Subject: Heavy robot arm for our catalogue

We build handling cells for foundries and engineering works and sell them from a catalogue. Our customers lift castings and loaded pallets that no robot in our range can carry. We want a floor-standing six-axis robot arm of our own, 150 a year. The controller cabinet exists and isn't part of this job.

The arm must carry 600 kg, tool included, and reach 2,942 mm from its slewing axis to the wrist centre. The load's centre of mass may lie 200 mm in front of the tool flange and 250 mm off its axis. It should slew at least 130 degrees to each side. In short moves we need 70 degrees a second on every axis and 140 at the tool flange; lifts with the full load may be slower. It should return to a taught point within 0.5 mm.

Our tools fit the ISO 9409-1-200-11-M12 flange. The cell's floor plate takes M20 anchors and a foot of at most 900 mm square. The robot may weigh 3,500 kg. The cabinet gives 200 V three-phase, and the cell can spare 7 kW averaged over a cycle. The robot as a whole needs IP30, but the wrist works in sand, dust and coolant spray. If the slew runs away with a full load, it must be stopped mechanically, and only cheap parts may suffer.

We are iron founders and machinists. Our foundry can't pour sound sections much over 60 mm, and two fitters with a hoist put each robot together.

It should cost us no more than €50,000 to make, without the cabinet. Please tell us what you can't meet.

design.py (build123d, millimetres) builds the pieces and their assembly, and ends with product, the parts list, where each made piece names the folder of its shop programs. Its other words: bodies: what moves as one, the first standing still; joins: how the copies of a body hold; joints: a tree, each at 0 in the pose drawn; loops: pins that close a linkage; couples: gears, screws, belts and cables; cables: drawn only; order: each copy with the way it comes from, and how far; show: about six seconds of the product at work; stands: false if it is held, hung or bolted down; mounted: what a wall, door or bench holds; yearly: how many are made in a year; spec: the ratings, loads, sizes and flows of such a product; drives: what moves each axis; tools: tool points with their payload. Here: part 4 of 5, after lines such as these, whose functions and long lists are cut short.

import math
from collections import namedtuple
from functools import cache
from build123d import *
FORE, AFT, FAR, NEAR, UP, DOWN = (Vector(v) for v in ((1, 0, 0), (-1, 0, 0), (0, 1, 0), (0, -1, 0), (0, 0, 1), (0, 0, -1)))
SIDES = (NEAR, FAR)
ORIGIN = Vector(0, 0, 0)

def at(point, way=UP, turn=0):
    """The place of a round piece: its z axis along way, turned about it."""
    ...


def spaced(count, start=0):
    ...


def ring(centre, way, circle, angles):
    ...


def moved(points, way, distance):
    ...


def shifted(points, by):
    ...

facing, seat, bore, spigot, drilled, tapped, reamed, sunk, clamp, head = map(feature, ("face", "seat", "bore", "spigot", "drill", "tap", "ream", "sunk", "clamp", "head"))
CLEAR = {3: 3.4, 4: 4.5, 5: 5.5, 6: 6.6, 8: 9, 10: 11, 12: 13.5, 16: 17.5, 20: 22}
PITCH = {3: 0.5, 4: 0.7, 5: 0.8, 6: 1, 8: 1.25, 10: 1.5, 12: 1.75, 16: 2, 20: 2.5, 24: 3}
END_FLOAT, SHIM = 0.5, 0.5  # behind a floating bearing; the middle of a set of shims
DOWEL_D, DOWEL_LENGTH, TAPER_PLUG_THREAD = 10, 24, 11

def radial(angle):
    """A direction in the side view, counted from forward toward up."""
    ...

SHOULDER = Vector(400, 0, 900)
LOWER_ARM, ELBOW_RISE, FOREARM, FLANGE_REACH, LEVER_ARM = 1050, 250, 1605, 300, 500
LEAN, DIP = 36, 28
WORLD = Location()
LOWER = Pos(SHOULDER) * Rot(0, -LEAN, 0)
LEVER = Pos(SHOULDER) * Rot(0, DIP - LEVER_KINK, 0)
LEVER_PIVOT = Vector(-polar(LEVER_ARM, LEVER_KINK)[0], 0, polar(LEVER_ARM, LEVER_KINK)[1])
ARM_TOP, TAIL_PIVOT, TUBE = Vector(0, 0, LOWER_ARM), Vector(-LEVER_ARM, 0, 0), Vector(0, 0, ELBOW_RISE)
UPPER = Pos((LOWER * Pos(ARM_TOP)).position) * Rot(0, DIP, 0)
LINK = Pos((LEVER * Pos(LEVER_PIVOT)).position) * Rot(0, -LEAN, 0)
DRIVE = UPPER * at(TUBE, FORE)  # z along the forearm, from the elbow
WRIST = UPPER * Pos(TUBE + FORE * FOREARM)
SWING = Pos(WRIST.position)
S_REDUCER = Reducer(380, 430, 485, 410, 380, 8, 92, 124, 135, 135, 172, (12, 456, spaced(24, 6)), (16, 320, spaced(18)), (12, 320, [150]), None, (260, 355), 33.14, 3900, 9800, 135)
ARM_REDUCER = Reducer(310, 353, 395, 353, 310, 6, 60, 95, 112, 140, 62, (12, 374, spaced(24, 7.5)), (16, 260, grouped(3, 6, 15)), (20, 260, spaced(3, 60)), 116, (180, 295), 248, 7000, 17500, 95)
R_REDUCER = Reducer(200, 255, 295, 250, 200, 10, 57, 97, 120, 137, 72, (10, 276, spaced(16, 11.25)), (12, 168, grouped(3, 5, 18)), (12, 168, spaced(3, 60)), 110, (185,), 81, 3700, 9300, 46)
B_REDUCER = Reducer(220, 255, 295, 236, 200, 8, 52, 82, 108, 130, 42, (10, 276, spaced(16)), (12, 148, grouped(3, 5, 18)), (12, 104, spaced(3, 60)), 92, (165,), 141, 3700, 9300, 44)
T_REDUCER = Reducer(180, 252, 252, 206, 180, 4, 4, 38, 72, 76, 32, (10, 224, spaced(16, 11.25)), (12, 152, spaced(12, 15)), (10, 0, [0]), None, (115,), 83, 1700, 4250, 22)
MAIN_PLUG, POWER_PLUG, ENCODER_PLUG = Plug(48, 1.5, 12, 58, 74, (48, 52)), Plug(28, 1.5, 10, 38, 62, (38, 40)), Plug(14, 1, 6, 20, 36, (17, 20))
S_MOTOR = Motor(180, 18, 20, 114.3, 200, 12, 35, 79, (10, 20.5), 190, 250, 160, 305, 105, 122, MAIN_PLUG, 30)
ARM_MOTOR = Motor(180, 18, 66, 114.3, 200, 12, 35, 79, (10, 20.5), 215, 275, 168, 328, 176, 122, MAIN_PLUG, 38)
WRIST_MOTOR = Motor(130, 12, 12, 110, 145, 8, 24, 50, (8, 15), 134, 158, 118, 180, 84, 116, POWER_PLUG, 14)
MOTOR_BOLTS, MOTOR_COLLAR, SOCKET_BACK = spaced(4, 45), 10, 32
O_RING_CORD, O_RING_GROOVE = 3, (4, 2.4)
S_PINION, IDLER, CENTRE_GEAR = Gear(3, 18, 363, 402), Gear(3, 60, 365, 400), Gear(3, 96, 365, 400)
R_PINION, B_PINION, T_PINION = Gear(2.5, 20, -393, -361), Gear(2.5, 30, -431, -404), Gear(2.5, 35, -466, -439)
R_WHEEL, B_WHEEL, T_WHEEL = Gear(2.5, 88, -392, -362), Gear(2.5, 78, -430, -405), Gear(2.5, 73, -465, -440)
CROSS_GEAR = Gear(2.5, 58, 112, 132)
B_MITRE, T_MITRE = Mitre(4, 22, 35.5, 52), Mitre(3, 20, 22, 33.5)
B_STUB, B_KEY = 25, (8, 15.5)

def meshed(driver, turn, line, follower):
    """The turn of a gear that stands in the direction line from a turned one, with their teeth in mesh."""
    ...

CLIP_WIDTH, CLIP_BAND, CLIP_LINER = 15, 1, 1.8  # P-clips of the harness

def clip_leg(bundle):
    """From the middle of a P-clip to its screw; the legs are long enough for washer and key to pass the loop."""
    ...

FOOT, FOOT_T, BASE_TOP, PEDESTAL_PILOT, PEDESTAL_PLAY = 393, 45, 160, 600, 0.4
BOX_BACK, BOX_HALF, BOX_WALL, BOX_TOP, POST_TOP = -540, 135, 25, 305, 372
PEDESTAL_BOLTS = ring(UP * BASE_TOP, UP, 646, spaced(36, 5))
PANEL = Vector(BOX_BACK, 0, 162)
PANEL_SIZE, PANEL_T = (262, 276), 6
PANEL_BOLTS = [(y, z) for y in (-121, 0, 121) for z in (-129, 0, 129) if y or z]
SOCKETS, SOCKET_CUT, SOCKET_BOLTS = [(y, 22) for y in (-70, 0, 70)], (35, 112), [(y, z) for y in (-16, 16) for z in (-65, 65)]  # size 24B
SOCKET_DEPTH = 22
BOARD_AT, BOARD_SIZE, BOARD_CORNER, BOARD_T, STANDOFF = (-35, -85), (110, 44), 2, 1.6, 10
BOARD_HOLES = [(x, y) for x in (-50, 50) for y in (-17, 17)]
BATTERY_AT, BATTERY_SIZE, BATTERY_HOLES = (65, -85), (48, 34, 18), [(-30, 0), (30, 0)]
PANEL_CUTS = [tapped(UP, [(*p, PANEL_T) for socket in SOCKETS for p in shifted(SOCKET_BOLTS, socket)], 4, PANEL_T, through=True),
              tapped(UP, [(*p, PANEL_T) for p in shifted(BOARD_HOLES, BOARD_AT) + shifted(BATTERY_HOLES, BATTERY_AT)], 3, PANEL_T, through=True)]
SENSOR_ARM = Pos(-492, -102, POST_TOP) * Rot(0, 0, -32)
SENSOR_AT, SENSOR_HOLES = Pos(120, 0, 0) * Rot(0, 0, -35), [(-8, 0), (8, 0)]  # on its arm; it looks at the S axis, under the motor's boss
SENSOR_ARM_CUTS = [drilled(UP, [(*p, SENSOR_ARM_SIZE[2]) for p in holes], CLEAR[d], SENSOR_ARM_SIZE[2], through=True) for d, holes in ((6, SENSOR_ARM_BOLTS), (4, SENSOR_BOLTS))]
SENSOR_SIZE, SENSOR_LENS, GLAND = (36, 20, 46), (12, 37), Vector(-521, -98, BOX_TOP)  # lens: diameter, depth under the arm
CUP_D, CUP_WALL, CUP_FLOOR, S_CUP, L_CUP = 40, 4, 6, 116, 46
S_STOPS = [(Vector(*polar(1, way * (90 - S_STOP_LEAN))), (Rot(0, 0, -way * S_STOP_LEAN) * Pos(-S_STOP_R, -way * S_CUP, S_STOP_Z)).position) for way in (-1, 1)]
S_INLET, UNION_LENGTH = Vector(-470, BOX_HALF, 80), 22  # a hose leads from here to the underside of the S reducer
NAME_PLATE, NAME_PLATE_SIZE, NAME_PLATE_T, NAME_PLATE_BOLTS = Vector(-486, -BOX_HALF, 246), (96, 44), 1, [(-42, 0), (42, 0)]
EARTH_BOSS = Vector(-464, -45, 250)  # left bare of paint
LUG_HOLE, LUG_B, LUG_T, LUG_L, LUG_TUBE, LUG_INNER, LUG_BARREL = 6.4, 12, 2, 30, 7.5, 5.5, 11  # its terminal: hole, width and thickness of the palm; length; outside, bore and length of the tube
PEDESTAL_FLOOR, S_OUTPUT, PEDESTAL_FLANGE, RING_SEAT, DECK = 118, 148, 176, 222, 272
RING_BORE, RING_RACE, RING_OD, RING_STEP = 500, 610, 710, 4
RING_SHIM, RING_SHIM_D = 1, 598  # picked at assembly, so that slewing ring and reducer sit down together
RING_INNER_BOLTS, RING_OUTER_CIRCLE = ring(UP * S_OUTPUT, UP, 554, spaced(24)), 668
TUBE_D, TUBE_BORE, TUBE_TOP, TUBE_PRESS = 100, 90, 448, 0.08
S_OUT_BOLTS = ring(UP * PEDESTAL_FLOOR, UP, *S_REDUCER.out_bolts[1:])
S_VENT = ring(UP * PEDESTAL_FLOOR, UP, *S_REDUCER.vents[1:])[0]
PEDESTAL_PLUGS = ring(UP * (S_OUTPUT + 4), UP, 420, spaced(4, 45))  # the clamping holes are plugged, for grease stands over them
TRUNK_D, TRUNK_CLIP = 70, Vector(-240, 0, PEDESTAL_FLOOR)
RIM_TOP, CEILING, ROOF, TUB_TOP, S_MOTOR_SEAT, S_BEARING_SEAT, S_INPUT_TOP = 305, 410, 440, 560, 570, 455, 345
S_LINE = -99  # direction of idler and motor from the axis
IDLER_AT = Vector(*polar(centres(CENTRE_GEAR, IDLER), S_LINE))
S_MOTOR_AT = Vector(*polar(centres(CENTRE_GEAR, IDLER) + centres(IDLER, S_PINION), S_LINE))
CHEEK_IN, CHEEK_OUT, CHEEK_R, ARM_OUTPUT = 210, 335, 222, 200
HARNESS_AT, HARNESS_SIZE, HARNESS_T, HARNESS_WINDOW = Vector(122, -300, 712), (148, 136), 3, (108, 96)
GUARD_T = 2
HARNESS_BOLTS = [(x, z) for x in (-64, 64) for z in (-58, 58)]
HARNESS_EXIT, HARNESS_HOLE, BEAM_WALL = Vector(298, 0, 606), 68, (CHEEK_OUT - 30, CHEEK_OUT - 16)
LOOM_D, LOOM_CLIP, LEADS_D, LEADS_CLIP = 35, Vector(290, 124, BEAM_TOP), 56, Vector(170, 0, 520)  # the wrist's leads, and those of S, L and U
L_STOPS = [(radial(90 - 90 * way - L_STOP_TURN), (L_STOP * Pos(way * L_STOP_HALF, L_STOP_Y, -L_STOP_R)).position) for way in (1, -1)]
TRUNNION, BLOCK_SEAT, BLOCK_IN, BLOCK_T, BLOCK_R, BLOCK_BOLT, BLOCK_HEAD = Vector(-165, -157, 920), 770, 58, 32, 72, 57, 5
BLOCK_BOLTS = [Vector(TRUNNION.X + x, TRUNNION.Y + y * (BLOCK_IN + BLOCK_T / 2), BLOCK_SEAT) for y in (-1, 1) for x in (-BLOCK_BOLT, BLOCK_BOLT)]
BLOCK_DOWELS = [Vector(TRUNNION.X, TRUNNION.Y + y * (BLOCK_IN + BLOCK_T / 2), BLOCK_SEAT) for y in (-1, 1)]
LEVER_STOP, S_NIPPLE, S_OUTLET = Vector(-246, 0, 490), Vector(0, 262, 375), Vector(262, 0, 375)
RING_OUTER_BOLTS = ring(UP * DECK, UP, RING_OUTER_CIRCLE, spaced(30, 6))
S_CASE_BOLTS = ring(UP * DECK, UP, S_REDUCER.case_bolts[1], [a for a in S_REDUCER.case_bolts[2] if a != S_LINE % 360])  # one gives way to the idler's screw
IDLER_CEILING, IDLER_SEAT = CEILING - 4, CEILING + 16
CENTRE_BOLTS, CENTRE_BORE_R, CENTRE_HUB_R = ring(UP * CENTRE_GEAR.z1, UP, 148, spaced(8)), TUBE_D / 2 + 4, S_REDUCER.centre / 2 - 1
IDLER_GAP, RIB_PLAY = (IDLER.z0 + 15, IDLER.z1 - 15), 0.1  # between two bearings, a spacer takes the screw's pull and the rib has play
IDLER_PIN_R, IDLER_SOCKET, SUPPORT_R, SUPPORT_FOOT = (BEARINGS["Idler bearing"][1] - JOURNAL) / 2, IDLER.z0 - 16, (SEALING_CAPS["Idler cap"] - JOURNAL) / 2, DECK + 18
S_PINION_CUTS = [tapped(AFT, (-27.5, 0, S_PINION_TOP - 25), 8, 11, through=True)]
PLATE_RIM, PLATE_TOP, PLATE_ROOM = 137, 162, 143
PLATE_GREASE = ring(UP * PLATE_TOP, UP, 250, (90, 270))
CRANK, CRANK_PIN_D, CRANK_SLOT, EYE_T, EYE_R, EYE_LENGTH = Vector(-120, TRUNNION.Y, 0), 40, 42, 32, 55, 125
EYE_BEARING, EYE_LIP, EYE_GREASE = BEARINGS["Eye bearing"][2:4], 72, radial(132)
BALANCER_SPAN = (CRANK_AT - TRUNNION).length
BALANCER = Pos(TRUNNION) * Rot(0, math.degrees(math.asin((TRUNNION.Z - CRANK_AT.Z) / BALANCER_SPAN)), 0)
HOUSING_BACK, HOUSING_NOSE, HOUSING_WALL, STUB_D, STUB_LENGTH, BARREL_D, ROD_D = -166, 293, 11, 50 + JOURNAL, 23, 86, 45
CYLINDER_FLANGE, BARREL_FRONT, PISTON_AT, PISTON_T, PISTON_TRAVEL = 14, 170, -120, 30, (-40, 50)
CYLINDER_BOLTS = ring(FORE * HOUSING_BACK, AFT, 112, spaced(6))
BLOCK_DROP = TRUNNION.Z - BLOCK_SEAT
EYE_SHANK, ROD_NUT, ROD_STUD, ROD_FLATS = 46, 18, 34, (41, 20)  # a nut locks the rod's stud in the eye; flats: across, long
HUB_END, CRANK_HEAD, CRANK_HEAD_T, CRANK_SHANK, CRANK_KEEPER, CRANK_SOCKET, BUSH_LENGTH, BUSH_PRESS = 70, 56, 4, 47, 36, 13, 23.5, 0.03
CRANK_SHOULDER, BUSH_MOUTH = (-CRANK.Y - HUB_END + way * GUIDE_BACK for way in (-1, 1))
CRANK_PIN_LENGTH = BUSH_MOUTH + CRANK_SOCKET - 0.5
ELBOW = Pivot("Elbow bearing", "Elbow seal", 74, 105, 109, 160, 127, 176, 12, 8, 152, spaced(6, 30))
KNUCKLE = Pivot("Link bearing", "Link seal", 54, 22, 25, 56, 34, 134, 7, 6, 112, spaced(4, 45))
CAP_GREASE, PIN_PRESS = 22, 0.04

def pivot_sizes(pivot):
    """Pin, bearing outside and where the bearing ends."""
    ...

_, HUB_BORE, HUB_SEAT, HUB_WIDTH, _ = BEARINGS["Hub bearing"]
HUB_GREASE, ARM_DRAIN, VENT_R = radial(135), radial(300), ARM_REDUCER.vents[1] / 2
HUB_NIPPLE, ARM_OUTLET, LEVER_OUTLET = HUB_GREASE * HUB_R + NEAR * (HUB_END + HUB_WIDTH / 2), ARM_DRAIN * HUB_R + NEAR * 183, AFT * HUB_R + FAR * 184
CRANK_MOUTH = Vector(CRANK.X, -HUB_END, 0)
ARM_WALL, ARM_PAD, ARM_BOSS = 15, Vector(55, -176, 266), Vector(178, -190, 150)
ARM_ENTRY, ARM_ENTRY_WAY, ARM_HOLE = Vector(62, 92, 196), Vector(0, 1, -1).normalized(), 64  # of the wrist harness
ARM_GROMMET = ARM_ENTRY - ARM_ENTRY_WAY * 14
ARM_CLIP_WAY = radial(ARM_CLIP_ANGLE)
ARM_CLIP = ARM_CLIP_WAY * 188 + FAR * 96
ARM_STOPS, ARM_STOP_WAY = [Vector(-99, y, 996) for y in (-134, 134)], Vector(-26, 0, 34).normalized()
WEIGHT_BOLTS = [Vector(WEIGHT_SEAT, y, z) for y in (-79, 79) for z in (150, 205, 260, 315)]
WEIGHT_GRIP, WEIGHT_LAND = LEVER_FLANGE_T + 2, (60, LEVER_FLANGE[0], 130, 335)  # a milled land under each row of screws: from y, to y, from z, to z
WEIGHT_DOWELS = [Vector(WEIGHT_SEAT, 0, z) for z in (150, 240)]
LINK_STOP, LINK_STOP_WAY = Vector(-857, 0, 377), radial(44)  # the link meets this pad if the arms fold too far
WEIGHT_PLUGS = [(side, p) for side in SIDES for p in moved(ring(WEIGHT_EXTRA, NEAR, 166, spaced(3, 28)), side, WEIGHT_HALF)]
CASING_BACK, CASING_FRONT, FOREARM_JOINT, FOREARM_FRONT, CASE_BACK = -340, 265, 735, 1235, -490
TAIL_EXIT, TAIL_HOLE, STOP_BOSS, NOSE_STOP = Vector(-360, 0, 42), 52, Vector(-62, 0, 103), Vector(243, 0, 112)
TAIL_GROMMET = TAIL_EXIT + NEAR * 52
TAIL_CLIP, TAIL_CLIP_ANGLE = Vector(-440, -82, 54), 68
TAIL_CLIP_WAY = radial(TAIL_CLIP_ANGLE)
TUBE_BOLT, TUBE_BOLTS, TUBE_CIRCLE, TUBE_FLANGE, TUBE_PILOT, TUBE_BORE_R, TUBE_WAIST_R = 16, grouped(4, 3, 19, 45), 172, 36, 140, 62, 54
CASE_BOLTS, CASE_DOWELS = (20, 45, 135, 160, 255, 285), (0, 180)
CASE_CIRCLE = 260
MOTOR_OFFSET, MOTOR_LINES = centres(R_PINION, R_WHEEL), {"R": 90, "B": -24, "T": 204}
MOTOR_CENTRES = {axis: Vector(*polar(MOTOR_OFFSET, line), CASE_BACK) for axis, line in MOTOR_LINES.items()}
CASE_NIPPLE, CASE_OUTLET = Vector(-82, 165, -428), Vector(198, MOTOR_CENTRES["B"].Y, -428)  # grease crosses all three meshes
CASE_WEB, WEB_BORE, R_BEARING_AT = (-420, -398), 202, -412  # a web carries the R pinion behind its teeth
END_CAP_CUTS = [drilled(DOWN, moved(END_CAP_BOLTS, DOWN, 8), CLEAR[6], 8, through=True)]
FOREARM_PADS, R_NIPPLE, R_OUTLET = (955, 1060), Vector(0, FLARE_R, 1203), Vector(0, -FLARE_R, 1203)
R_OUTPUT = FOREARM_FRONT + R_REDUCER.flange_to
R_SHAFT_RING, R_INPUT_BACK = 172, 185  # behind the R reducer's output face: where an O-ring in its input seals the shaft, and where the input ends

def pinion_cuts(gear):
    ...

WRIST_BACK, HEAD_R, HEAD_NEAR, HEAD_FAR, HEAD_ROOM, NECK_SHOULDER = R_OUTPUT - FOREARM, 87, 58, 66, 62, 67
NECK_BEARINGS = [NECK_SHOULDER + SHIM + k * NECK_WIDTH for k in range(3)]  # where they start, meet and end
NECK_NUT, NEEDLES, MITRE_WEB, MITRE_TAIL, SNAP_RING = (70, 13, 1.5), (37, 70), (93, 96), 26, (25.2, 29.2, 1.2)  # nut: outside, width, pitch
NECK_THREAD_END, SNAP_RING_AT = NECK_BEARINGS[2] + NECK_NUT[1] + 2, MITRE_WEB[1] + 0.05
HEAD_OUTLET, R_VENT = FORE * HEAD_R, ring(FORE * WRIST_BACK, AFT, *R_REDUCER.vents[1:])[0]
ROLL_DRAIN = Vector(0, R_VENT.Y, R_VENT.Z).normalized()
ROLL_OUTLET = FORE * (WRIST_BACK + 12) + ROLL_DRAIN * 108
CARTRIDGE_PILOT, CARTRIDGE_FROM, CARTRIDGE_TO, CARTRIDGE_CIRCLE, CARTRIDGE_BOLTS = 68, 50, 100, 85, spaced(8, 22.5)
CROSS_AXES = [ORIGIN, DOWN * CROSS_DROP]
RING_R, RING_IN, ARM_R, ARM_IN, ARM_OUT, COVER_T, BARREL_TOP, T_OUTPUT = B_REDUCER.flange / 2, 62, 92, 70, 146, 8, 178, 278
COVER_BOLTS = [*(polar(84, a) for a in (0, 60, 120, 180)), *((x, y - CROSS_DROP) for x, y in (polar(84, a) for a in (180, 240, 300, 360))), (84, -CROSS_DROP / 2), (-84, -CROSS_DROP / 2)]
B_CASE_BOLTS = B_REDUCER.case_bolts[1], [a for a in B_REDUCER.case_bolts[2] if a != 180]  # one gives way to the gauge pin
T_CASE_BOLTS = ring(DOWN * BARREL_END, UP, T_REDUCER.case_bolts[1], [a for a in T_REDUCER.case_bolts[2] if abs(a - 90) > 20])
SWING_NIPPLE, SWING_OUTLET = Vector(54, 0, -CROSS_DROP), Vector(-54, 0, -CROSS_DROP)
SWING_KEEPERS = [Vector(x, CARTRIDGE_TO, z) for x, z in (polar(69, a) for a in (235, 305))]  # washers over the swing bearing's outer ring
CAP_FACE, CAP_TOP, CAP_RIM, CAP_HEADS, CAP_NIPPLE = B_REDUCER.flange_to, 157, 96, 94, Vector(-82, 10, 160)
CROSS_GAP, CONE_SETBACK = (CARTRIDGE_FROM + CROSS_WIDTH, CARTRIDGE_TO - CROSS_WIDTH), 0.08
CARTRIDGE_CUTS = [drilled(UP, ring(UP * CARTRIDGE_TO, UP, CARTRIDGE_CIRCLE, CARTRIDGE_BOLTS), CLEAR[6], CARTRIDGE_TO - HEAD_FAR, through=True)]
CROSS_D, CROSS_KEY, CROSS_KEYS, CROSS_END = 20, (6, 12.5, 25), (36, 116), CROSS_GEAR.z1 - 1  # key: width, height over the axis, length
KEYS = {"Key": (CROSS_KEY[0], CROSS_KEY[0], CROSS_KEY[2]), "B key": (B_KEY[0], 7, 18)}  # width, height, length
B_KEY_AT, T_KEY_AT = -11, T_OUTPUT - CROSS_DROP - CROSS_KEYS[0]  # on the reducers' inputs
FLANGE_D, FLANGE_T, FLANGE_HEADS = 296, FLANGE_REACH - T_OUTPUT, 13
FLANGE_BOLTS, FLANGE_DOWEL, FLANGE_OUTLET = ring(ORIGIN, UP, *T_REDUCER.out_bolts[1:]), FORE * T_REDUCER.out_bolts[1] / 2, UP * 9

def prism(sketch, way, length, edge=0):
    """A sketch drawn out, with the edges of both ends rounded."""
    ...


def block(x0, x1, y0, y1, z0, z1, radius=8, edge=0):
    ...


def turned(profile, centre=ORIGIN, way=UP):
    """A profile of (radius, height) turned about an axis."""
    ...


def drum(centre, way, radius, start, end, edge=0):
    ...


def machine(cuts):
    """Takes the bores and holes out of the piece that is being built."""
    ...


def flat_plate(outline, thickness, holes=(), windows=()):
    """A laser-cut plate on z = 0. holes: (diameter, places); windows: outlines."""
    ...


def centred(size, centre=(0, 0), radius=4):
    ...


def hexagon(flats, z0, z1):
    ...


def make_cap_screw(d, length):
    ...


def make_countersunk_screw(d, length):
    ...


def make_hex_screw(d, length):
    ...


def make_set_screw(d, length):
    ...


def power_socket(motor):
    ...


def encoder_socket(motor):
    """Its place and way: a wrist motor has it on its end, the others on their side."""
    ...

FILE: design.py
def make_cylinder_rod():
    (across, length), end = ROD_FLATS, BALANCER_SPAN - EYE_LENGTH
    shoulder = end - ROD_NUT - 4
    with BuildPart() as rod:
        add(turned([(0, PISTON_AT), (37.95, PISTON_AT), (37.95, PISTON_AT + PISTON_T), (ROD_D / 2, PISTON_AT + PISTON_T), (ROD_D / 2, shoulder), (10, shoulder), (10, end + ROD_STUD), (0, end + ROD_STUD)]))
        add([block(-ROD_D, ROD_D, side * across / 2, side * ROD_D, shoulder - length, shoulder, 0) for side in (-1, 1)], mode=Mode.SUBTRACT)
    return rod.part


def make_charging_valve():
    with BuildPart() as valve:
        add(hexagon(24, 0, 8))
        add(turned([(0, -10), (6, -10), (6, 4), (7, 4), (7, 14, 2), (0, 14)]))
    return valve.part


def make_base_socket():
    """Size 24B bulkhead socket, its flange on z = 0."""
    w, h = SOCKET_CUT[0] / 2 - 0.5, SOCKET_CUT[1] / 2 - 0.5
    with BuildPart() as socket:
        add(block(-21.5, 21.5, -70, 70, 0, 4, 4))
        add(block(-w, w, -h, h, -SOCKET_DEPTH, 12, 3))
        add(block(3 - w, w - 3, 3 - h, h - 3, 4, 12, 2), mode=Mode.SUBTRACT)
        add(block(-2, 2, h - 8, h - 2, 4, 11, 0))  # key
        machine([drilled(DOWN, [(*p, 0) for p in SOCKET_BOLTS], CLEAR[4], 4, through=True)])
    return socket.part


def make_battery():
    length, width, height = BATTERY_SIZE
    with BuildPart() as pack:
        add(flat_plate(centred((length + 22, 12)), 2, [(CLEAR[3], BATTERY_HOLES)]))
        add(prism(centred((length, width), radius=6), UP, height))
    return pack.part


def make_zone_sensor():
    length, width, height = SENSOR_SIZE
    with BuildPart() as sensor:
        add(block(-length / 2, length / 2, -width / 2, width / 2, -height, 0, 3))
        add(drum(DOWN * SENSOR_LENS[1], FAR, SENSOR_LENS[0] / 2, 0, width / 2 + 1))
        machine([tapped(UP, [(*p, 0) for p in SENSOR_HOLES], 4, 12)])
    return sensor.part


# ================================================================ where every copy stands, in the order of assembly

# Screws are of class 12.9, tightened to torque, with thread locker. Faces of grease rooms that have no O-ring, and threads
# that open into such a room, get a film of liquid gasket, which is not drawn
Screw = namedtuple("Screw", "standard d length painted")
SCREWS = {name: Screw("ISO4762", *size) for name, size in {
    "Inner ring screw": (16, 100, False), "Keeper screw": (10, 25, False), "S output screw": (16, 60, False), "S case screw": (12, 55, False),
    "Centre gear screw": (8, 70, False), "Idler screw": (10, 160, False), "Stop screw": (8, 20, False), "Crank screw": (10, 130, False), "Motor screw": (12, 35, False), "Arm reducer screw": (16, 140, False), "Motor plate screw": (12, 100, True),
    "Trunnion screw": (16, 180, True), "Cylinder screw": (10, 35, True), "Weight screw": (20, 65, True), "Tube screw": (TUBE_BOLT, 65, True), "Gear case screw": (10, 170, True),
    "Wrist motor screw": (8, 30, False), "Cover screw": (6, 20, True), "R case screw": (10, 60, True), "R output screw": (12, 130, False), "B output screw": (12, 110, False),
    "Bend cap screw": (10, 60, True), "T case screw": (10, 40, False), "Flange screw": (12, 30, False), "Cartridge screw": (6, 45, False), "Shaft end screw": (8, 20, False),
    "Mitre screw": (10, 25, False), "Plate screw": (6, 16, False), "Socket screw": (4, 10, False), "Sensor screw": (4, 20, False), "Board screw": (3, 6, False)}.items()}
SCREWS |= {"Elbow cap screw": Screw("ISO10642", 8, 25, True), "Link cap screw": Screw("ISO10642", 6, 16, True),
           "S pinion screw": Screw("ISO4026", 8, 10, False), "Pinion screw": Screw("ISO4026", 6, 8, False),
           # A flat spanner reaches these two in the gap under the slewing ring
           "Pedestal screw": Screw("ISO4017", 12, 35, True), "Outer ring screw": Screw("ISO4017", 12, 70, True)}
WASHERS = {"M20 washer": (21, 34, 3), "M16 washer": (17, 28, 2.5), "M10 washer": (10.5, 30, 5), "M8 washer": (8.4, 24, 4), "M6 washer": (6.4, 18, 1.6)}
SHIMS = {"Elbow shim": (100, 125), "Link shim": (63, 80), "End shim": (45, 55), "Neck shim": (63, 80), "B mitre shim": (25, 35), "T mitre shim": (20, 28)}
GROMMETS, GROMMET_LENGTH = {"Turret grommet": (58, HARNESS_HOLE), "Arm grommet": (40, ARM_HOLE), "Tail grommet": (36, TAIL_HOLE)}, 12  # bore, hole
CLIPS = {"Trunk clip": TRUNK_D, "Loom clip": LOOM_D, "Lead clip": LEADS_D}
THRUST_WASHER = (30.2, 47, B_MITRE.front - T_MITRE.back - 0.05)
MOTORS = {"S motor": S_MOTOR, "Arm motor": ARM_MOTOR, "Wrist motor": WRIST_MOTOR}
PLUGS = {MAIN_PLUG: ("Main plug", "Main elbow plug"), POWER_PLUG: ("Power plug", "Elbow plug"), ENCODER_PLUG: ("Encoder plug", "Encoder elbow plug")}
REDUCERS = {"S reducer": S_REDUCER, "Arm reducer": ARM_REDUCER, "R reducer": R_REDUCER, "B reducer": B_REDUCER, "T reducer": T_REDUCER}
O_RINGS = {f"{name} {'outer ' * k}O-ring": size for name, unit in REDUCERS.items() for k, size in enumerate(unit.o_rings)}
O_RINGS |= {"R shaft O-ring": 49, "Motor O-ring": ARM_MOTOR.o_ring, "Wrist motor O-ring": WRIST_MOTOR.o_ring}

IDLER_TURN = meshed(CENTRE_GEAR, 0, S_LINE, IDLER)
S_PINION_TURN = meshed(IDLER, IDLER_TURN, S_LINE, S_PINION)
CROSS_TURNS = DIP + 180 / T_MITRE.teeth, meshed(CROSS_GEAR, DIP + 180 / T_MITRE.teeth, 90, CROSS_GEAR)
T_MITRE_TURN = meshed(T_MITRE, CROSS_TURNS[1], 90, T_MITRE)
PANEL_FRAME, DIAGONALS = at(PANEL, AFT, 180), ring(ORIGIN, UP, 2, spaced(4, 45))
EARTH_FRAME = Plane(EARTH_BOSS, DOWN, AFT).location
BOARD_FRAME = PANEL_FRAME * at(Vector(*BOARD_AT, -STANDOFF), DOWN)

PLACES, BODIES, JOINS, NAMED, PLUG_ENDS = {}, {"base": []}, [], {}, {}


def put(piece, body, places, label=None):
    """Notes where copies of a piece stand and what carries them; gives their names."""
    known, names = PLACES.setdefault(piece, []), []
    for place in places if isinstance(places, list) else [places]:
        known.append(place)
        names.append(f"{piece}-{len(known)}")
    BODIES.setdefault(body, []).extend(names)
    if label:
        NAMED[label] = names[0]
    return names


def direction(frame, way):
    return Vector(way).transform(Plane(frame).reverse_transform, is_direction=True)


def spot(frame, point):
    return (frame * Pos(point)).position


def numbers(vector):
    return [round(v, 6) for v in vector]


def step(copies, frame=WORLD, way=None, travel=0):
    return {"put": copies} if way is None else {"put": copies, "from": numbers(direction(frame, way)), "travel": travel}


def threaded(copies, frame, *moves):
    """A step whose way in has corners, counted from its place outward."""
    return {"put": copies, "path": [numbers(direction(frame, move.normalized()) * move.length) for move in moves]}


def group(name, steps):
    return {"group": name, "steps": steps}


def pressed(copies, *into):
    JOINS.extend([copy, into[k % len(into)], "press"] for k, copy in enumerate(copies))
    return copies


def screws(name, body, frame, way, heads, depth=0):
    """Screws whose heads bear at these points; depth: how far these lie down a hole."""
    heads = heads if isinstance(heads, list) else [heads]
    return step(put(name, body, [frame * at(p, way) for p in heads]), frame, way, SCREWS[name].length + depth + 5)


def tucked_screws(name, body, frame, way, heads, sides, washer=None):
    """Screws that are brought in from the nearest of these sides before they are driven."""
    steps = []
    for side in sides:
        near = [p for p in heads if max(sides, key=p.dot) is side]
        if washer:
            steps.append(threaded(put(washer, body, [frame * at(p, way) for p in near]), frame, way * 10, side * 250))
            near = moved(near, way, WASHERS[washer][2])
        steps.append(threaded(put(name, body, [frame * at(p, way) for p in near]), frame, way * (SCREWS[name].length + 3), side * 250))
    return steps


def fitting(piece, body, frame, way, points):
    points = points if isinstance(points, list) else [points]
    return step(put(piece, body, [frame * at(p, way) for p in points]), frame, way, 30)


def dowels(body, frame, way, points, into):
    return step(pressed(put("Dowel", body, [frame * at(p - way * DOWEL_LENGTH / 2, way) for p in points]), into), frame, way, 30)


def bearing(name, frame, outer, inner, shaft=None):
    """Both rings of a bearing, on the bodies that carry them; shaft: what the inner ring is pressed on."""
    rings = put(f"{name} outer ring", outer, frame) + put(f"{name} inner ring", inner, frame)
    if shaft:
        pressed(rings[1:], shaft)
    return rings


def o_ring(name, body, frame):
    return step(put(f"{name} O-ring", body, frame * Pos(0, 0, O_RING_GROOVE[1] - O_RING_CORD / 2)), frame, DOWN, 100)


def washer_and_screw(washer, screw, body, frame, way, seat_at, depth=0):
    return [step(put(washer, body, frame * at(seat_at, way)), frame, way, depth + 30), screws(screw, body, frame, way, seat_at + way * WASHERS[washer][2], depth)]


def clip_steps(name, body, frame):
    return [step(put(f"{name} band", body, frame) + put(f"{name} liner", body, frame), frame, UP, 10),
            *washer_and_screw("M6 washer", "Plate screw", body, frame, UP, Vector(clip_leg(CLIPS[name]), 0, 2 * CLIP_BAND))]


def stop_cups(axis, body, seats, length):
    return [move for way, p in seats for move in (fitting(f"{axis} stop cup", body, WORLD, way, p), screws("Stop screw", body, WORLD, way, p + way * CUP_FLOOR, length))]


def grommet(name, body, frame, wall):
    return step(pressed(put(name, body, frame), wall), frame, UP, 50)


def reducer(name, axis, case, carrier, drive):
    """A reducer with the O-rings of its output face. case, carrier, drive: (body, frame)."""
    parts = put(f"{name} case", *case) + put(f"{name} carrier", *carrier, f"{axis} carrier") + put(f"{name} input", *drive, f"{axis} input")
    NAMED[f"{axis} case"] = parts[0]
    return [step(parts), *(o_ring(name + " outer" * k, *carrier) for k in range(len(REDUCERS[name].o_rings)))]


def motor(name, axis, body, frame, turn=0, cap=0):
    """A motor with the O-ring of its flange; turn, cap: where its key and its encoder's socket stand."""
    parts = put(f"{name} stator", body, frame, f"{axis} stator") + put(f"{name} brake", body, frame) + put(f"{name} encoder", body, frame * Rot(0, 0, cap))
    parts += put(f"{name} rotor", f"{axis} rotor", frame * Rot(0, 0, turn), f"{axis} rotor")
    return [step(parts), o_ring("Wrist motor" if MOTORS[name] is WRIST_MOTOR else "Motor", body, frame)]


def motor_screws(name, body, frame):
    unit = MOTORS[name]
    return screws("Wrist motor screw" if unit is WRIST_MOTOR else "Motor screw", body, frame, UP, ring(UP * unit.plate, UP, unit.circle, MOTOR_BOLTS))


def plug(kind, lead, body, frame, socket, way, elbow=None):
    """elbow: the way that an angled one turns."""
    (straight, angled), (height, reach) = PLUGS[kind], kind.elbow
    place = frame * (Plane(socket, elbow, way).location if elbow else at(socket, way))
    PLUG_ENDS[lead] = (spot(place, (reach, 0, height)), direction(place, FORE)) if elbow else (spot(place, UP * kind.length), direction(place, UP))
    return step(put(angled if elbow else straight, body, place), frame, way, 20)


def motor_plugs(name, axis, body, frame, elbow=None, cap=0):
    """The plugs of power with brake, and of the encoder."""
    unit = MOTORS[name]
    return [plug(unit.plug, (axis, "power"), body, frame, power_socket(unit), FORE, elbow),
            plug(ENCODER_PLUG, (axis, "encoder"), body, frame * Rot(0, 0, cap), *encoder_socket(unit), AFT if unit is WRIST_MOTOR else None)]


def key_step(name, key, body, frame, z, shaft):
    """A key that is tapped into its seat at the height z of a shaft."""
    seat_at = Plane((key[1] - KEYS[name][1], 0, z), UP, FORE).location
    keys = pressed(put(name, body, frame * seat_at), shaft)
    return threaded(keys, frame, FORE * 4.2, DOWN * 30) if key is B_KEY else step(keys, frame, FORE, 10)


def sealing_cap(name, body, frame, way, mouth, wall):
    return step(pressed(put(name, body, frame * at(mouth, -way)), wall), frame, way, 30)


def pivot(kind, name, frame, middle, fork, eye, cheeks):
    """Seals, spacers, bearings, caps and pin of a pivot; shims set the bearings' preload. The far side is closed first, and stops the pin.
    middle, fork: bodies; eye, cheeks: their castings."""
    end, top = pivot_sizes(kind)[2], kind.fork_out + kind.cap_t
    pin = pressed(put(f"{name} pin", middle, frame * at(ORIGIN, NEAR)), eye)

    def closed(side):
        across = frame * at(ORIGIN, side)
        return [step(pressed(put(kind.seal, fork, across * Pos(0, 0, kind.fork_in + 0.5)), cheeks), across, UP, top),
                step(put(f"{name} spacer", middle, across), across, UP, top),
                step(bearing(kind.bearing, across * at(UP * end, DOWN), fork, middle, shaft=pin[0]), across, UP, top),
                fitting(f"{name} shim", fork, across, UP, UP * end), step(put(f"{name} cap", fork, across), across, UP, 30),
                screws(f"{name} cap screw", fork, across, UP, ring(UP * top, UP, kind.circle, kind.angles)),
                fitting("Taper plug", fork, across, UP, UP * top + FAR * CAP_GREASE)]

    return [*closed(FAR), step(pin, frame, NEAR, 2 * top), *closed(NEAR)]

def turret_steps():
    """The turret is fitted out from below, and lowered on the pedestal over two guide studs. The base stands on a trestle until the screws under it are in."""
    output, idler = Pos(0, 0, S_OUTPUT), Pos(IDLER_AT) * Rot(0, 0, IDLER_TURN)
    lower, upper = (step(bearing("Idler bearing", idler * Pos(0, 0, z), "S idler", "turret"), WORLD, way, 40) for z, way in ((IDLER.z0, DOWN), (IDLER_GAP[1], UP)))
    return [
        step(put("Base", "base", WORLD)), *stop_cups("S", "base", S_STOPS, S_CUP),
        fitting("Grease nipple", "base", WORLD, FAR, S_INLET), fitting("Hose union", "base", WORLD, NEAR, S_INLET + NEAR * BOX_WALL),
        step(put("Pedestal", "base", WORLD), WORLD, UP, 100), fitting("Hose union", "base", WORLD, DOWN, S_VENT),
        screws("Pedestal screw", "base", WORLD, UP, moved(PEDESTAL_BOLTS, UP, PEDESTAL_FLANGE - BASE_TOP)),
        step(pressed(put("Cable tube", "base", WORLD), "Pedestal-1"), WORLD, UP, 150), fitting("Taper plug", "base", WORLD, UP, PEDESTAL_PLUGS),
        step(put("Ring shim", "base", Pos(0, 0, RING_SEAT - RING_SHIM)), WORLD, UP, 240), *clip_steps("Trunk clip", "base", Plane(TRUNK_CLIP, FAR, DOWN).location),
        group("S drive", [*reducer("S reducer", "S", ("turret", output), ("base", output), ("S centre", output)),
                          step(put("Centre gear", "S centre", WORLD), WORLD, UP, 50), screws("Centre gear screw", "S centre", WORLD, UP, CENTRE_BOLTS),
                          step(bearing("Centre gear bearing", Pos(0, 0, CEILING), "turret", "S centre"), WORLD, UP, 30)]),
        group("idler", [step(put("Idler gear", "S idler", idler)), lower, step(put("Idler spacer", "turret", idler), WORLD, UP, 30), upper,
                        step(put("Idler pin", "turret", idler), WORLD, UP, 60)]),
        group("turret", [
            step(put("Turret", "turret", WORLD)), step(pressed(put("Tube seal", "turret", at(UP * (ROOF - 2), DOWN)), "Turret-1"), WORLD, UP, 240),
            threaded(["@idler"], WORLD, DOWN * (IDLER_SEAT - IDLER_CEILING + 2), -IDLER_AT, DOWN * 170),
            step(put("Idler support", "turret", idler), WORLD, DOWN, 100), screws("Idler screw", "turret", WORLD, DOWN, IDLER_AT + UP * SUPPORT_FOOT, SUPPORT_FOOT - DECK),
            sealing_cap("Idler cap", "turret", WORLD, DOWN, IDLER_AT + UP * DECK, "Turret-1"),
            step(["@S drive"], WORLD, DOWN, 180), screws("S case screw", "turret", WORLD, DOWN, moved(S_CASE_BOLTS, DOWN, S_REDUCER.flange_to - S_REDUCER.flange_from), 50),
            step(put("Slewing inner ring", "base", WORLD) + put("Slewing outer ring", "turret", WORLD), WORLD, DOWN, 140),
            screws("Outer ring screw", "turret", WORLD, DOWN, moved(RING_OUTER_BOLTS, DOWN, DECK - RING_SEAT - RING_STEP)),
            fitting("Grease nipple", "turret", WORLD, FAR, S_NIPPLE), fitting("Screw plug", "turret", WORLD, FORE, S_OUTLET), fitting("Stop pad", "turret", WORLD, AFT, LEVER_STOP),
            *stop_cups("L", "turret", L_STOPS, L_CUP),
            *clip_steps("Loom clip", "turret", Plane(LOOM_CLIP, FAR, UP).location), *clip_steps("Lead clip", "turret", Plane(LEADS_CLIP, NEAR, UP).location),
            *(grommet("Turret grommet", "turret", at(HARNESS_EXIT + side * (BEAM_WALL[1] - GROMMET_LENGTH / 2), side), "Turret-1") for side in SIDES)]),
        step(["@turret"], WORLD, UP, 340),
        *(step(pressed(put("Bell mouth", "base", at(UP * z, way)), "Cable tube-1"), WORLD, way, 40) for z, way in ((TUBE_TOP, UP), (PEDESTAL_FLOOR, DOWN))),
        screws("S output screw", "base", WORLD, DOWN, S_OUT_BOLTS, PEDESTAL_FLOOR), screws("Inner ring screw", "base", WORLD, DOWN, RING_INNER_BOLTS, S_OUTPUT)]


def s_motor_steps():
    frame, pinion = at(S_MOTOR_AT + UP * S_MOTOR_SEAT, UP, -90), Pos(S_MOTOR_AT) * Rot(0, 0, S_PINION_TURN)
    return [
        group("S pinion", [step(put("S pinion", "S rotor", pinion)), step(bearing("S pinion bearing", pinion * Pos(0, 0, S_BEARING_SEAT), "turret", "S rotor", shaft="S pinion-1"), WORLD, UP, 110)]),
        group("S motor", [*motor("S motor", "S", "turret", frame, S_PINION_TURN + 90), step(["@S pinion"], WORLD, DOWN, 80),
                          screws("S pinion screw", "S rotor", pinion, AFT, S_PINION_CUTS[0].points)]),
        step(["@S motor"], WORLD, UP, 220), motor_screws("S motor", "turret", frame), *motor_plugs("S motor", "S", "turret", frame, direction(frame.inverse(), radial(-30)))]


def shoulder_steps():
    """The balancer's eye is pinned in the lower arm, which goes in together with the lever. The cylinder is screwed into the eye, locked by its nut, and then charged."""
    cylinder, eye, hub = BALANCER * at(ORIGIN, FORE), BALANCER * Pos(BALANCER_SPAN, 0, 0), LEVER * at(NEAR * HUB_END, NEAR)
    blocks = [Pos(TRUNNION + side * BLOCK_IN) * Rot(0, 0, 180 * (side is NEAR)) for side in SIDES]
    eye_rings = bearing("Eye bearing", eye * at(NEAR * EYE_BEARING[1] / 2, FAR), "rod", "lower arm")
    pressed(eye_rings[:1], "Rod eye-1")
    JOINS.append(["Hub circlip-1", "Lever-1", "snap"])
    return [
        group("rod eye", [step(put("Rod eye", "rod", eye)), step(eye_rings, WORLD, NEAR, 40), fitting("Grease nipple", "rod", eye, EYE_GREASE, EYE_GREASE * EYE_R),
                          *(fitting("Eye guide", "lower arm", eye, side, ORIGIN) for side in SIDES)]),
        group("lever", [step(put("Lever", "lever", LEVER)), step(bearing("Hub bearing", hub, "lower arm", "lever", shaft="Lever-1"), WORLD, NEAR, 80),
                        fitting("Hub circlip", "lever", hub, UP, UP * HUB_WIDTH), fitting("Taper plug", "lever", LEVER, AFT, LEVER_OUTLET),
                        fitting("Stop pad", "lever", LEVER, LINK_STOP_WAY, LINK_STOP)]),
        group("arms", [
            step(put("Lower arm", "lower arm", LOWER)), grommet("Arm grommet", "lower arm", LOWER * at(ARM_GROMMET, ARM_ENTRY_WAY), "Lower arm-1"),
            *clip_steps("Loom clip", "lower arm", LOWER * Plane(ARM_CLIP, ARM_CLIP_WAY, FAR).location),
            step(["@rod eye"], BALANCER, AFT, 160), step(put("Crank pin", "lower arm", LOWER * at(CRANK_MOUTH, NEAR)), WORLD, FAR, CRANK_PIN_LENGTH + 10),
            *washer_and_screw("M10 washer", "Keeper screw", "lower arm", LOWER, FAR, CRANK_MOUTH + AFT * CRANK_KEEPER),
            step(pressed(put("Crank bush", "lower arm", LOWER * at(CRANK_MOUTH + NEAR * BUSH_MOUTH, NEAR)), "Lower arm-1"), WORLD, NEAR, 40), screws("Crank screw", "lower arm", LOWER, FAR, CRANK_MOUTH),
            fitting("Grease nipple", "lower arm", LOWER, HUB_GREASE, HUB_NIPPLE), fitting("Taper plug", "lower arm", LOWER, ARM_DRAIN, ARM_OUTLET),
            step(["@lever"], WORLD, FAR, 350), fitting("Stop pad", "lower arm", LOWER, ARM_STOP_WAY, ARM_STOPS),
            fitting("Screw plug", "lower arm", LOWER, NEAR, [ARM_PAD, ARM_BOSS])]),
        step(["@arms"], WORLD, UP, 450),
        group("balancer", [
            step(put("Balancer housing", "balancer", BALANCER)),
            *(step(bearing("Trunnion bearing", block_at * at(ORIGIN, FAR), "turret", "balancer", shaft="Balancer housing-1"), block_at, FAR, 40) for block_at in blocks),
            *(step(put("Trunnion block", "turret", block_at), block_at, FAR, 40) for block_at in blocks),
            fitting("Grease nipple", "turret", blocks[0], FAR, FAR * BLOCK_T), fitting("Taper plug", "turret", blocks[1], FAR, FAR * BLOCK_T)]),
        dowels("turret", WORLD, UP, BLOCK_DOWELS, "Turret-1"), threaded(["@balancer"], WORLD, UP * 14, AFT * 560),
        screws("Trunnion screw", "turret", WORLD, UP, moved(BLOCK_BOLTS, UP, BLOCK_DROP + BLOCK_HEAD), 200),
        group("cylinder", [step(put("Cylinder barrel", "balancer", cylinder) + put("Cylinder rod", "rod", cylinder)),
                           step(put("Rod nut", "rod", cylinder * Pos(0, 0, BALANCER_SPAN - EYE_LENGTH - ROD_NUT)), BALANCER, FORE, 60)]),
        step(["@cylinder"], BALANCER, AFT, 580),
        screws("Cylinder screw", "balancer", BALANCER, AFT, moved(CYLINDER_BOLTS, AFT, CYLINDER_FLANGE)),
        fitting("Charging valve", "balancer", BALANCER, AFT, FORE * (HOUSING_BACK - CYLINDER_FLANGE)),
        *arm_drive_steps("L", NEAR, "lower arm", LOWER), *arm_drive_steps("U", FAR, "lever", LEVER)]


def arm_drive_steps(axis, side, body, arm):
    face, output = at(SHOULDER + side * ARM_OUTPUT, side), arm * at(side * ARM_OUTPUT, side)
    flange = Plane(spot(face, UP * PLATE_TOP), DOWN, side).location
    return [
        group(f"{axis} reducer", reducer("Arm reducer", axis, ("turret", face), (body, output), (f"{axis} rotor", flange * Pos(0, 0, -PLATE_TOP)))), step([f"@{axis} reducer"], WORLD, side, 150),
        screws("Arm reducer screw", body, output, UP, ring(UP * ARM_REDUCER.head_seat, UP, *ARM_REDUCER.out_bolts[1:]), 30),
        step(put("Motor plate", "turret", face), WORLD, side, 70), screws("Motor plate screw", "turret", face, UP, ring(UP * PLATE_RIM, UP, *ARM_REDUCER.case_bolts[1:]), 40),
        fitting("Grease nipple", "turret", face, UP, PLATE_GREASE[0]), fitting("Screw plug", "turret", face, UP, PLATE_GREASE[1]),
        group(f"{axis} motor", motor("Arm motor", axis, "turret", flange)), step([f"@{axis} motor"], WORLD, side, 100),
        motor_screws("Arm motor", "turret", flange), *motor_plugs("Arm motor", axis, "turret", flange)]


def cross_steps(k, frame, body, turn):
    """A cartridge with its shaft and mitre gear, and then its spur gear. frame: z across the wrist."""
    shaft, turning = f"cross shaft {k}", frame * Rot(0, 0, turn)
    inner, outer = (step(bearing("Cross bearing", frame * at(UP * z, way), body, shaft), frame, way, 20) for z, way in zip(CROSS_GAP, (DOWN, UP)))
    keys = [key_step("Key", CROSS_KEY, shaft, turning, z, f"Cross shaft-{k}") for z in CROSS_KEYS]
    return [
        group(shaft, [step(put("Cross shaft", shaft, turning)), keys[0], step(put("T mitre gear", shaft, turning, f"{shaft} mitre"), frame, UP, 120),
                      step(put("T mitre shim", shaft, frame * Pos(0, 0, CARTRIDGE_FROM - SHIM)), frame, UP, 90)]),
        group(f"cartridge {k}", [step(put("Cartridge", body, frame)), inner, step(put("Cross spacer", shaft, frame), frame, UP, 45), outer,
                                 step([f"@{shaft}"], frame, DOWN, 90), keys[1]]),
        step([f"@cartridge {k}"], frame, UP, 140), screws("Cartridge screw", body, frame, UP, CARTRIDGE_CUTS[0].points, 50),
        step(put("Cross gear", shaft, turning), frame, UP, 60), *washer_and_screw("M8 washer", "Shaft end screw", shaft, frame, UP, UP * CROSS_GEAR.z1)]


def wrist_steps():
    """The wrist is built on the bench."""
    neck, hub, bend, twist = WRIST * at(ORIGIN, AFT), WRIST * at(NEAR * HEAD_NEAR, NEAR), SWING * at(NEAR * HEAD_NEAR, NEAR), SWING * Pos(0, 0, -T_OUTPUT)
    roll, across, flange = WRIST * at(FORE * WRIST_BACK, AFT), SWING * at(ORIGIN, FAR), SWING * Pos(0, 0, -FLANGE_REACH)
    bend_mitre, twist_mitre = WRIST * at(ORIGIN, NEAR, 180 / B_MITRE.teeth), SWING * at(CROSS_AXES[1], DOWN, T_MITRE_TURN)
    b_input, t_input = bend_mitre * Pos(0, 0, HEAD_NEAR), twist * Rot(0, 0, -T_MITRE_TURN)
    return [
        group("neck gears", [
            step(put("B driving mitre gear", "B shaft", neck)),
            *(step(pressed(put("Needle cup", "B shaft", neck * Pos(0, 0, z)), "B driving mitre gear-1") + put("Needle cage", "T shaft", neck * Pos(0, 0, z)), neck, DOWN, z) for z in NEEDLES[::-1]),
            step(put("Thrust washer", "T shaft", neck * Pos(0, 0, T_MITRE.back)), neck, DOWN, 20), step(put("T driving mitre gear", "T shaft", neck), neck, DOWN, 80),
            step(put("Snap ring", "T shaft", neck * Pos(0, 0, SNAP_RING_AT)), neck, UP, 40)]),
        group("B drive", [*reducer("B reducer", "B", ("swing", bend), ("wrist", hub), ("B input", b_input)), fitting("B mitre shim", "B input", b_input, DOWN, ORIGIN),
                          key_step("B key", B_KEY, "B input", b_input, B_KEY_AT, NAMED["B input"]), step(put("B driven mitre gear", "B input", bend_mitre), hub, DOWN, 40),
                          *washer_and_screw("M10 washer", "Mitre screw", "B input", bend_mitre, DOWN, UP * B_MITRE.front)]),
        group("T drive", [*reducer("T reducer", "T", ("swing", twist), ("flange", twist), ("T input", t_input)), fitting("T mitre shim", "T input", twist_mitre, DOWN, UP * CARTRIDGE_FROM),
                          key_step("Key", CROSS_KEY, "T input", t_input, T_KEY_AT, NAMED["T input"]), step(put("T mitre gear", "T input", twist_mitre, "T input mitre"), WORLD, UP, 40),
                          *washer_and_screw("M8 washer", "Shaft end screw", "T input", twist_mitre, DOWN, UP * T_MITRE.front)]),
        group("R drive", [*reducer("R reducer", "R", ("upper arm", roll), ("wrist", roll), ("R shaft", roll)), step(put("R shaft O-ring", "R shaft", roll * Pos(0, 0, R_SHAFT_RING)), roll, UP, 30)]),
        group("wrist", [
            step(put("Wrist housing", "wrist", WRIST)), threaded(["@neck gears"], WRIST, FORE * 74, NEAR * 120),
            fitting("Taper plug", "wrist", WRIST, FORE, HEAD_OUTLET), fitting("Taper plug", "wrist", WRIST, ROLL_DRAIN, ROLL_OUTLET),
            step(put("Neck shim", "wrist", neck * Pos(0, 0, NECK_SHOULDER)), neck, UP, 220),
            *(step(bearing("Neck bearing", neck * Pos(0, 0, z), "wrist", "B shaft"), neck, UP, 220) for z in NECK_BEARINGS[:2]),
            step(put("Neck shim", "wrist", neck * Pos(0, 0, NECK_BEARINGS[2])), neck, UP, 200), step(put("Neck nut", "B shaft", neck * Pos(0, 0, NECK_BEARINGS[2])), neck, UP, 200),
            step(put("Neck sleeve", "wrist", WRIST * at(ORIGIN, FORE)), neck, UP, 200),
            step(put("Swing body", "swing", SWING), WORLD, DOWN, 260),
            step(pressed(put("Swing seal", "swing", across * Pos(0, 0, CARTRIDGE_TO - 26)), "Swing body-1"), WORLD, FAR, 90),
            step(bearing("Swing bearing", across * Pos(0, 0, CARTRIDGE_TO - 13), "swing", "wrist"), WORLD, FAR, 80),
            *(move for keeper in SWING_KEEPERS for move in washer_and_screw("M6 washer", "Plate screw", "swing", SWING, FAR, keeper)),
            *cross_steps(1, WRIST * at(ORIGIN, FAR), "wrist", CROSS_TURNS[0] - DIP), *cross_steps(2, SWING * at(CROSS_AXES[1], FAR), "swing", CROSS_TURNS[1]),
            step(put("Swing cover", "swing", SWING * at(FAR * (ARM_OUT + COVER_T), NEAR)), WORLD, FAR, 20),
            screws("Cover screw", "swing", SWING, FAR, [(x, ARM_OUT + COVER_T, z) for x, z in COVER_BOLTS]),
            step(["@B drive"], WORLD, NEAR, 140), screws("B output screw", "wrist", hub, UP, ring(UP * B_REDUCER.head_seat, UP, *B_REDUCER.out_bolts[1:]), 20),
            step(put("Bend cap", "swing", bend), WORLD, NEAR, 40), screws("Bend cap screw", "swing", bend, UP, ring(UP * CAP_HEADS, UP, *B_CASE_BOLTS)),
            fitting("Grease nipple", "swing", bend, UP, CAP_NIPPLE), fitting("Grease nipple", "swing", SWING, FORE, SWING_NIPPLE), fitting("Taper plug", "swing", SWING, AFT, SWING_OUTLET),
            step(["@T drive"], WORLD, DOWN, 100), screws("T case screw", "swing", SWING, DOWN, moved(T_CASE_BOLTS, DOWN, T_REDUCER.flange_to - T_REDUCER.flange_from - 11), 20),
            dowels("flange", twist, DOWN, [FLANGE_DOWEL], NAMED["T carrier"]), step(put("Tool flange", "flange", flange), WORLD, DOWN, 20),
            screws("Flange screw", "flange", flange, DOWN, moved(FLANGE_BOLTS, UP, FLANGE_HEADS), 15), fitting("Taper plug", "flange", flange, DOWN, FLANGE_OUTLET),
            step(["@R drive"], roll, UP, 20), screws("R output screw", "wrist", roll, UP, ring(UP * R_REDUCER.head_seat, UP, *R_REDUCER.out_bolts[1:]), 60)])]


def tube_steps(piece, joint, behind):
    return [dowels("upper arm", DRIVE, UP, ring(UP * joint, UP, TUBE_CIRCLE, [90]), behind), step(put(piece, "upper arm", DRIVE), DRIVE, UP, 30),
            *tucked_screws("Tube screw", "upper arm", DRIVE, UP, ring(UP * (joint + TUBE_FLANGE), UP, TUBE_CIRCLE, TUBE_BOLTS), DIAGONALS, "M16 washer")]


def wrist_motor_steps(axis, wheel, gear, sockets, elbow=None):
    """sockets, elbow: the ways that they and an angled plug point across the arm."""
    centre, turn = MOTOR_CENTRES[axis], meshed(wheel, 0, MOTOR_LINES[axis], gear)
    frame, pinion = DRIVE * at(centre, DOWN, -sockets), DRIVE * Pos(centre.X, centre.Y, 0) * Rot(0, 0, turn)
    fitted = [step(put(f"{axis} pinion", f"{axis} rotor", pinion))]
    if gear is R_PINION:
        fitted.append(step(bearing("R pinion bearing", pinion * Pos(0, 0, R_BEARING_AT), "upper arm", "R rotor", shaft="R pinion-1"), DRIVE, DOWN, 90))
    cap = sockets - 90  # every encoder has its socket uppermost
    set_screw = Vector(-WRIST_MOTOR.shaft / 2 - SCREWS["Pinion screw"].length, 0, pinion_cuts(gear)[0].points[0].Z)
    return [
        group(f"{axis} pinion", fitted),
        group(f"{axis} motor", [*motor("Wrist motor", axis, "upper arm", frame, sockets - turn, cap), step([f"@{axis} pinion"], DRIVE, UP, 60),
                                screws("Pinion screw", f"{axis} rotor", pinion, AFT, set_screw)]),
        step([f"@{axis} motor"], DRIVE, DOWN, 140), motor_screws("Wrist motor", "upper arm", frame),
        *motor_plugs("Wrist motor", axis, "upper arm", frame, elbow and direction(frame.inverse() * DRIVE, elbow), cap)]


def shaft_group(axis, stations):
    """A drive shaft with the steady bushes that keep it from whipping in the one round it."""
    steadies = put(f"{axis} steady", f"{axis} shaft", [DRIVE * Pos(0, 0, z) for z in stations])
    JOINS.extend([steady, f"{axis} shaft-1", "glue"] for steady in steadies)  # retaining compound
    return group(f"{axis} shaft", [step(put(f"{axis} shaft", f"{axis} shaft", DRIVE)), *(step([steady], DRIVE, way, 900) for steady, way in zip(steadies, (DOWN, UP, UP)))])


def upper_arm_steps():
    """Casing, forearm and wrist are bolted together; the shafts slide in from behind."""
    def wheel_bearing(name, z, outer, inner):
        return step(bearing(name, DRIVE * Pos(0, 0, z), outer, inner), DRIVE, DOWN, 160)

    JOINS.extend([f"{axis} wheel-1", f"{axis} shaft-1", "glue"] for axis in "RBT")  # retaining compound
    return [
        shaft_group("B", (180, 760)), shaft_group("T", (130, 720, 1310)),
        group("upper arm", [
            step(put("Casing", "upper arm", UPPER)), fitting("Stop pad", "upper arm", UPPER, DOWN, NOSE_STOP),
            grommet("Tail grommet", "upper arm", UPPER * at(TAIL_GROMMET, NEAR), "Casing-1"),
            step(pressed(put("R shaft seal", "upper arm", DRIVE * at(UP * (CASING_BACK + 31), DOWN)), "Casing-1"), DRIVE, DOWN, 40),
            *tube_steps("Forearm extension", CASING_FRONT, "Casing-1"), *tube_steps("Forearm", FOREARM_JOINT, "Forearm extension-1"),
            fitting("Grease nipple", "upper arm", DRIVE, FAR, R_NIPPLE), fitting("Taper plug", "upper arm", DRIVE, NEAR, R_OUTLET),
            step(pressed(put("R shaft seal", "upper arm", DRIVE * Pos(0, 0, 1172)), "Forearm-1"), DRIVE, UP, 70),
            step(["@wrist"], DRIVE, UP, 110),
            *tucked_screws("R case screw", "upper arm", DRIVE, UP, ring(UP * (R_OUTPUT - R_REDUCER.flange_from), UP, *R_REDUCER.case_bolts[1:]), DIAGONALS),
            step(put("R shaft", "R shaft", DRIVE), DRIVE, DOWN, 1700), step(["@B shaft"], DRIVE, DOWN, 2000), step(["@T shaft"], DRIVE, DOWN, 2100),
            wheel_bearing("R wheel bearing", CASING_BACK, "upper arm", "R shaft"), step(put("R wheel", "R shaft", DRIVE), DRIVE, DOWN, 180),
            wheel_bearing("B wheel bearing", R_WHEEL.z0, "R shaft", "B shaft"), step(put("B wheel", "B shaft", DRIVE), DRIVE, DOWN, 100),
            wheel_bearing("T wheel bearing", B_WHEEL.z0, "B shaft", "T shaft"), step(put("T wheel", "T shaft", DRIVE), DRIVE, DOWN, 60),
            dowels("upper arm", DRIVE, DOWN, ring(UP * CASING_BACK, UP, CASE_CIRCLE, CASE_DOWELS), "Casing-1"), step(put("Gear case", "upper arm", DRIVE), DRIVE, DOWN, 160),
            screws("Gear case screw", "upper arm", DRIVE, DOWN, ring(UP * CASE_BACK, UP, CASE_CIRCLE, CASE_BOLTS)),
            wheel_bearing("End bearing", CASE_BACK + 9, "upper arm", "T shaft"), fitting("End shim", "upper arm", DRIVE, DOWN, UP * (CASE_BACK + 9)),
            step(put("End cap", "upper arm", DRIVE), DRIVE, DOWN, 20),
            screws("Cover screw", "upper arm", DRIVE, DOWN, END_CAP_CUTS[0].points),
            fitting("Grease nipple", "upper arm", DRIVE, AFT, CASE_NIPPLE), fitting("Screw plug", "upper arm", DRIVE, FORE, CASE_OUTLET),
            *wrist_motor_steps("R", R_WHEEL, R_PINION, -90), *wrist_motor_steps("B", B_WHEEL, B_PINION, 90, AFT), *wrist_motor_steps("T", T_WHEEL, T_PINION, 90, FORE)])]


def parallelogram_steps():
    """The link is pinned to the lever, and the upper arm is hoisted on to it and the lower arm."""
    return [
        step(put("Link", "link", LINK), LINK, UP, 1200), *pivot(KNUCKLE, "Link", LEVER * Pos(LEVER_PIVOT), "link", "lever", "Link-1", "Lever-1"),
        step(["@upper arm"], UPPER, UP, 400), *pivot(ELBOW, "Elbow", LOWER * Pos(ARM_TOP), "upper arm", "lower arm", "Casing-1", "Lower arm-1"),
        *pivot(KNUCKLE, "Link", UPPER * Pos(TAIL_PIVOT), "link", "upper arm", "Link-1", "Casing-1"),
        *clip_steps("Loom clip", "upper arm", UPPER * Plane(TAIL_CLIP, TAIL_CLIP_WAY, NEAR).location),
        group("counterweight", [step(put("Counterweight", "lever", LEVER)), {**step(put("Ballast", "lever", LEVER)), "in_place": "poured"}]),
        dowels("lever", LEVER, AFT, WEIGHT_DOWELS, "Lever-1"), step(["@counterweight"], LEVER, AFT, 100),
        *tucked_screws("Weight screw", "lever", LEVER, FORE, moved(WEIGHT_BOLTS, FORE, WEIGHT_GRIP), SIDES, "M20 washer"),
        *(fitting("Screw plug", "lever", LEVER, side, [p for way, p in WEIGHT_PLUGS if way is side]) for side in SIDES)]


def electric_steps():
    guard, name_plate = at(HARNESS_AT, NEAR), at(NAME_PLATE, NEAR)
    board, battery = BOARD_FRAME, PANEL_FRAME * at(BATTERY_AT, DOWN)
    return [
        step(put("Harness guard", "turret", guard), WORLD, NEAR, 20), step(put("Harness plate", "turret", guard * Pos(0, 0, GUARD_T)), WORLD, NEAR, 20),
        screws("Plate screw", "turret", guard, UP, [(*p, GUARD_T + HARNESS_T) for p in HARNESS_BOLTS]),
        step(put("Earth lug", "base", EARTH_FRAME), WORLD, AFT, 90), screws("Plate screw", "base", EARTH_FRAME, UP, UP * LUG_T, 70),
        group("connector plate", [
            step(put("Connector plate", "base", PANEL_FRAME)), step(put("Base socket", "base", [PANEL_FRAME * Pos(*p, PANEL_T) for p in SOCKETS]), WORLD, AFT, 40),
            screws("Socket screw", "base", PANEL_FRAME, UP, moved(PANEL_CUTS[0].points, UP, 4)),
            fitting("Standoff", "base", PANEL_FRAME, DOWN, [Vector(p) for p in shifted(BOARD_HOLES, BOARD_AT)]),
            step(put("Battery board", "base", board), WORLD, FORE, 30), screws("Board screw", "base", board, UP, [(*p, BOARD_T) for p in BOARD_HOLES]),
            step(put("Battery", "base", battery), WORLD, FORE, 30), screws("Board screw", "base", battery, UP, [(*p, 2) for p in BATTERY_HOLES], 20)]),
        step(["@connector plate"], WORLD, AFT, 60), screws("Plate screw", "base", PANEL_FRAME, UP, [(*p, PANEL_T) for p in PANEL_BOLTS]),
        fitting("Cable gland", "base", WORLD, UP, GLAND),
        step(put("Name plate", "base", name_plate), WORLD, NEAR, 20), screws("Board screw", "base", name_plate, UP, [(*p, NAME_PLATE_T) for p in NAME_PLATE_BOLTS]),
        group("sensor arm", [step(put("Sensor arm", "base", SENSOR_ARM)), step(put("Zone sensor", "base", SENSOR_ARM * SENSOR_AT), WORLD, DOWN, 20),
                             screws("Sensor screw", "base", SENSOR_ARM, UP, SENSOR_ARM_CUTS[1].points)]),
        step(["@sensor arm"], WORLD, UP, 40), screws("Cover screw", "base", SENSOR_ARM, UP, SENSOR_ARM_CUTS[0].points)]

ORDER = [*turret_steps(), *s_motor_steps(), *shoulder_steps(), *wrist_steps(), *upper_arm_steps(), *parallelogram_steps(), *electric_steps()]


def copies(name, piece):
    return [place * piece for place in PLACES[name]]


def make_screw(name):
    standard, d, length, _ = SCREWS[name]
    return {"ISO4762": make_cap_screw, "ISO4017": make_hex_screw, "ISO10642": make_countersunk_screw, "ISO4026": make_set_screw}[standard](d, length)


# ================================================================ pieces, joints and drives

BLUE, BLACK, GROUND = "#2a6ad8 paint", "#1c1c20 paint", "ground steel"
IRON, GEAR_STEEL, C45, PIN_STEEL = "ductile iron", "case-hardening steel 16MnCr5", "steel C45", "alloy steel 42CrMo4"
MADE = [
    (IRON, BLUE, ["Base", "Pedestal", "Turret", "Motor plate", "Balancer housing", "Trunnion block", "Lower arm", "Lever", "Link", "Casing", "Forearm extension", "Forearm", "Wrist housing", "Swing body", "Bend cap"]),
    ("cast iron", BLUE, ["Counterweight"]), ("aluminium A356", BLUE, ["Gear case"]), (IRON, BLACK, ["Rod eye"]),
    (GEAR_STEEL, GROUND, ["Centre gear", "Idler gear", "S pinion", "R pinion", "B pinion", "T pinion", "R wheel", "B wheel", "T wheel", "Cross gear"]),
    (PIN_STEEL, GROUND, ["Elbow pin", "Link pin", "Crank pin", "Idler pin", "Cross shaft", "R shaft", "B shaft", "T shaft"]),
    (C45, "steel", ["Cable tube", "Neck sleeve", "Cartridge", "Elbow spacer", "Link spacer"]), (C45, BLUE, ["Elbow cap", "Link cap", "End cap"]),
    (C45, "#b8952c zinc steel", ["Tool flange"]), ("mild steel S235", "#b8952c zinc steel", ["Sensor arm"]), ("mild steel S235", BLUE, ["Swing cover", "Connector plate"]),
    ("mild steel S235", BLACK, ["Harness plate"]), ("leather", "#9a917c leather", ["Harness guard"]), ("phosphor bronze", "bronze", ["B steady", "T steady"]), ("FR4", "green plastic", ["Battery board"]),
    (C45, "steel", ["Idler spacer", "Cross spacer"]), ("mild steel S235", "steel", ["Ring shim"]), ("mild steel S235", "#46587c paint", ["Name plate"]),
    ("mild steel S235", BLUE, ["S stop cup", "L stop cup"]), (PIN_STEEL, GROUND, ["Idler support", "Crank bush"]), ("phosphor bronze", "bronze", ["Eye guide"])]


def bought(name, material, finish, kg, threads=()):
    return {"bought": name, "material": material, "finish": finish, "grams": round(1000 * kg, 1), **({"threads": list(threads)} if threads else {})}


def thread(d, start, way, length, pitch=None, male=False):
    return {"male": male, "d": d, "pitch": pitch or PITCH[d], "from": numbers(Vector(start)), "to": numbers(Vector(start) + way * length)}


def motor_pieces(name, rating):
    unit = MOTORS[name]
    title = f"AC servo motor {rating}, 200 V, {unit.square} flange, with 24 V spring brake and absolute encoder"
    return {f"{name} stator": bought(title, "steel", BLACK, 0.54 * unit.kg, [thread(unit.plug.thread, power_socket(unit), FORE, unit.plug.reach, unit.plug.pitch, True)]),
            f"{name} rotor": bought(title, "steel", GROUND, 0.28 * unit.kg), f"{name} brake": bought(title, "steel", BLACK, 0.15 * unit.kg),
            f"{name} encoder": bought(title, "aluminium", BLACK, 0.03 * unit.kg, [thread(ENCODER_PLUG.thread, *encoder_socket(unit), ENCODER_PLUG.reach, ENCODER_PLUG.pitch, True)])}
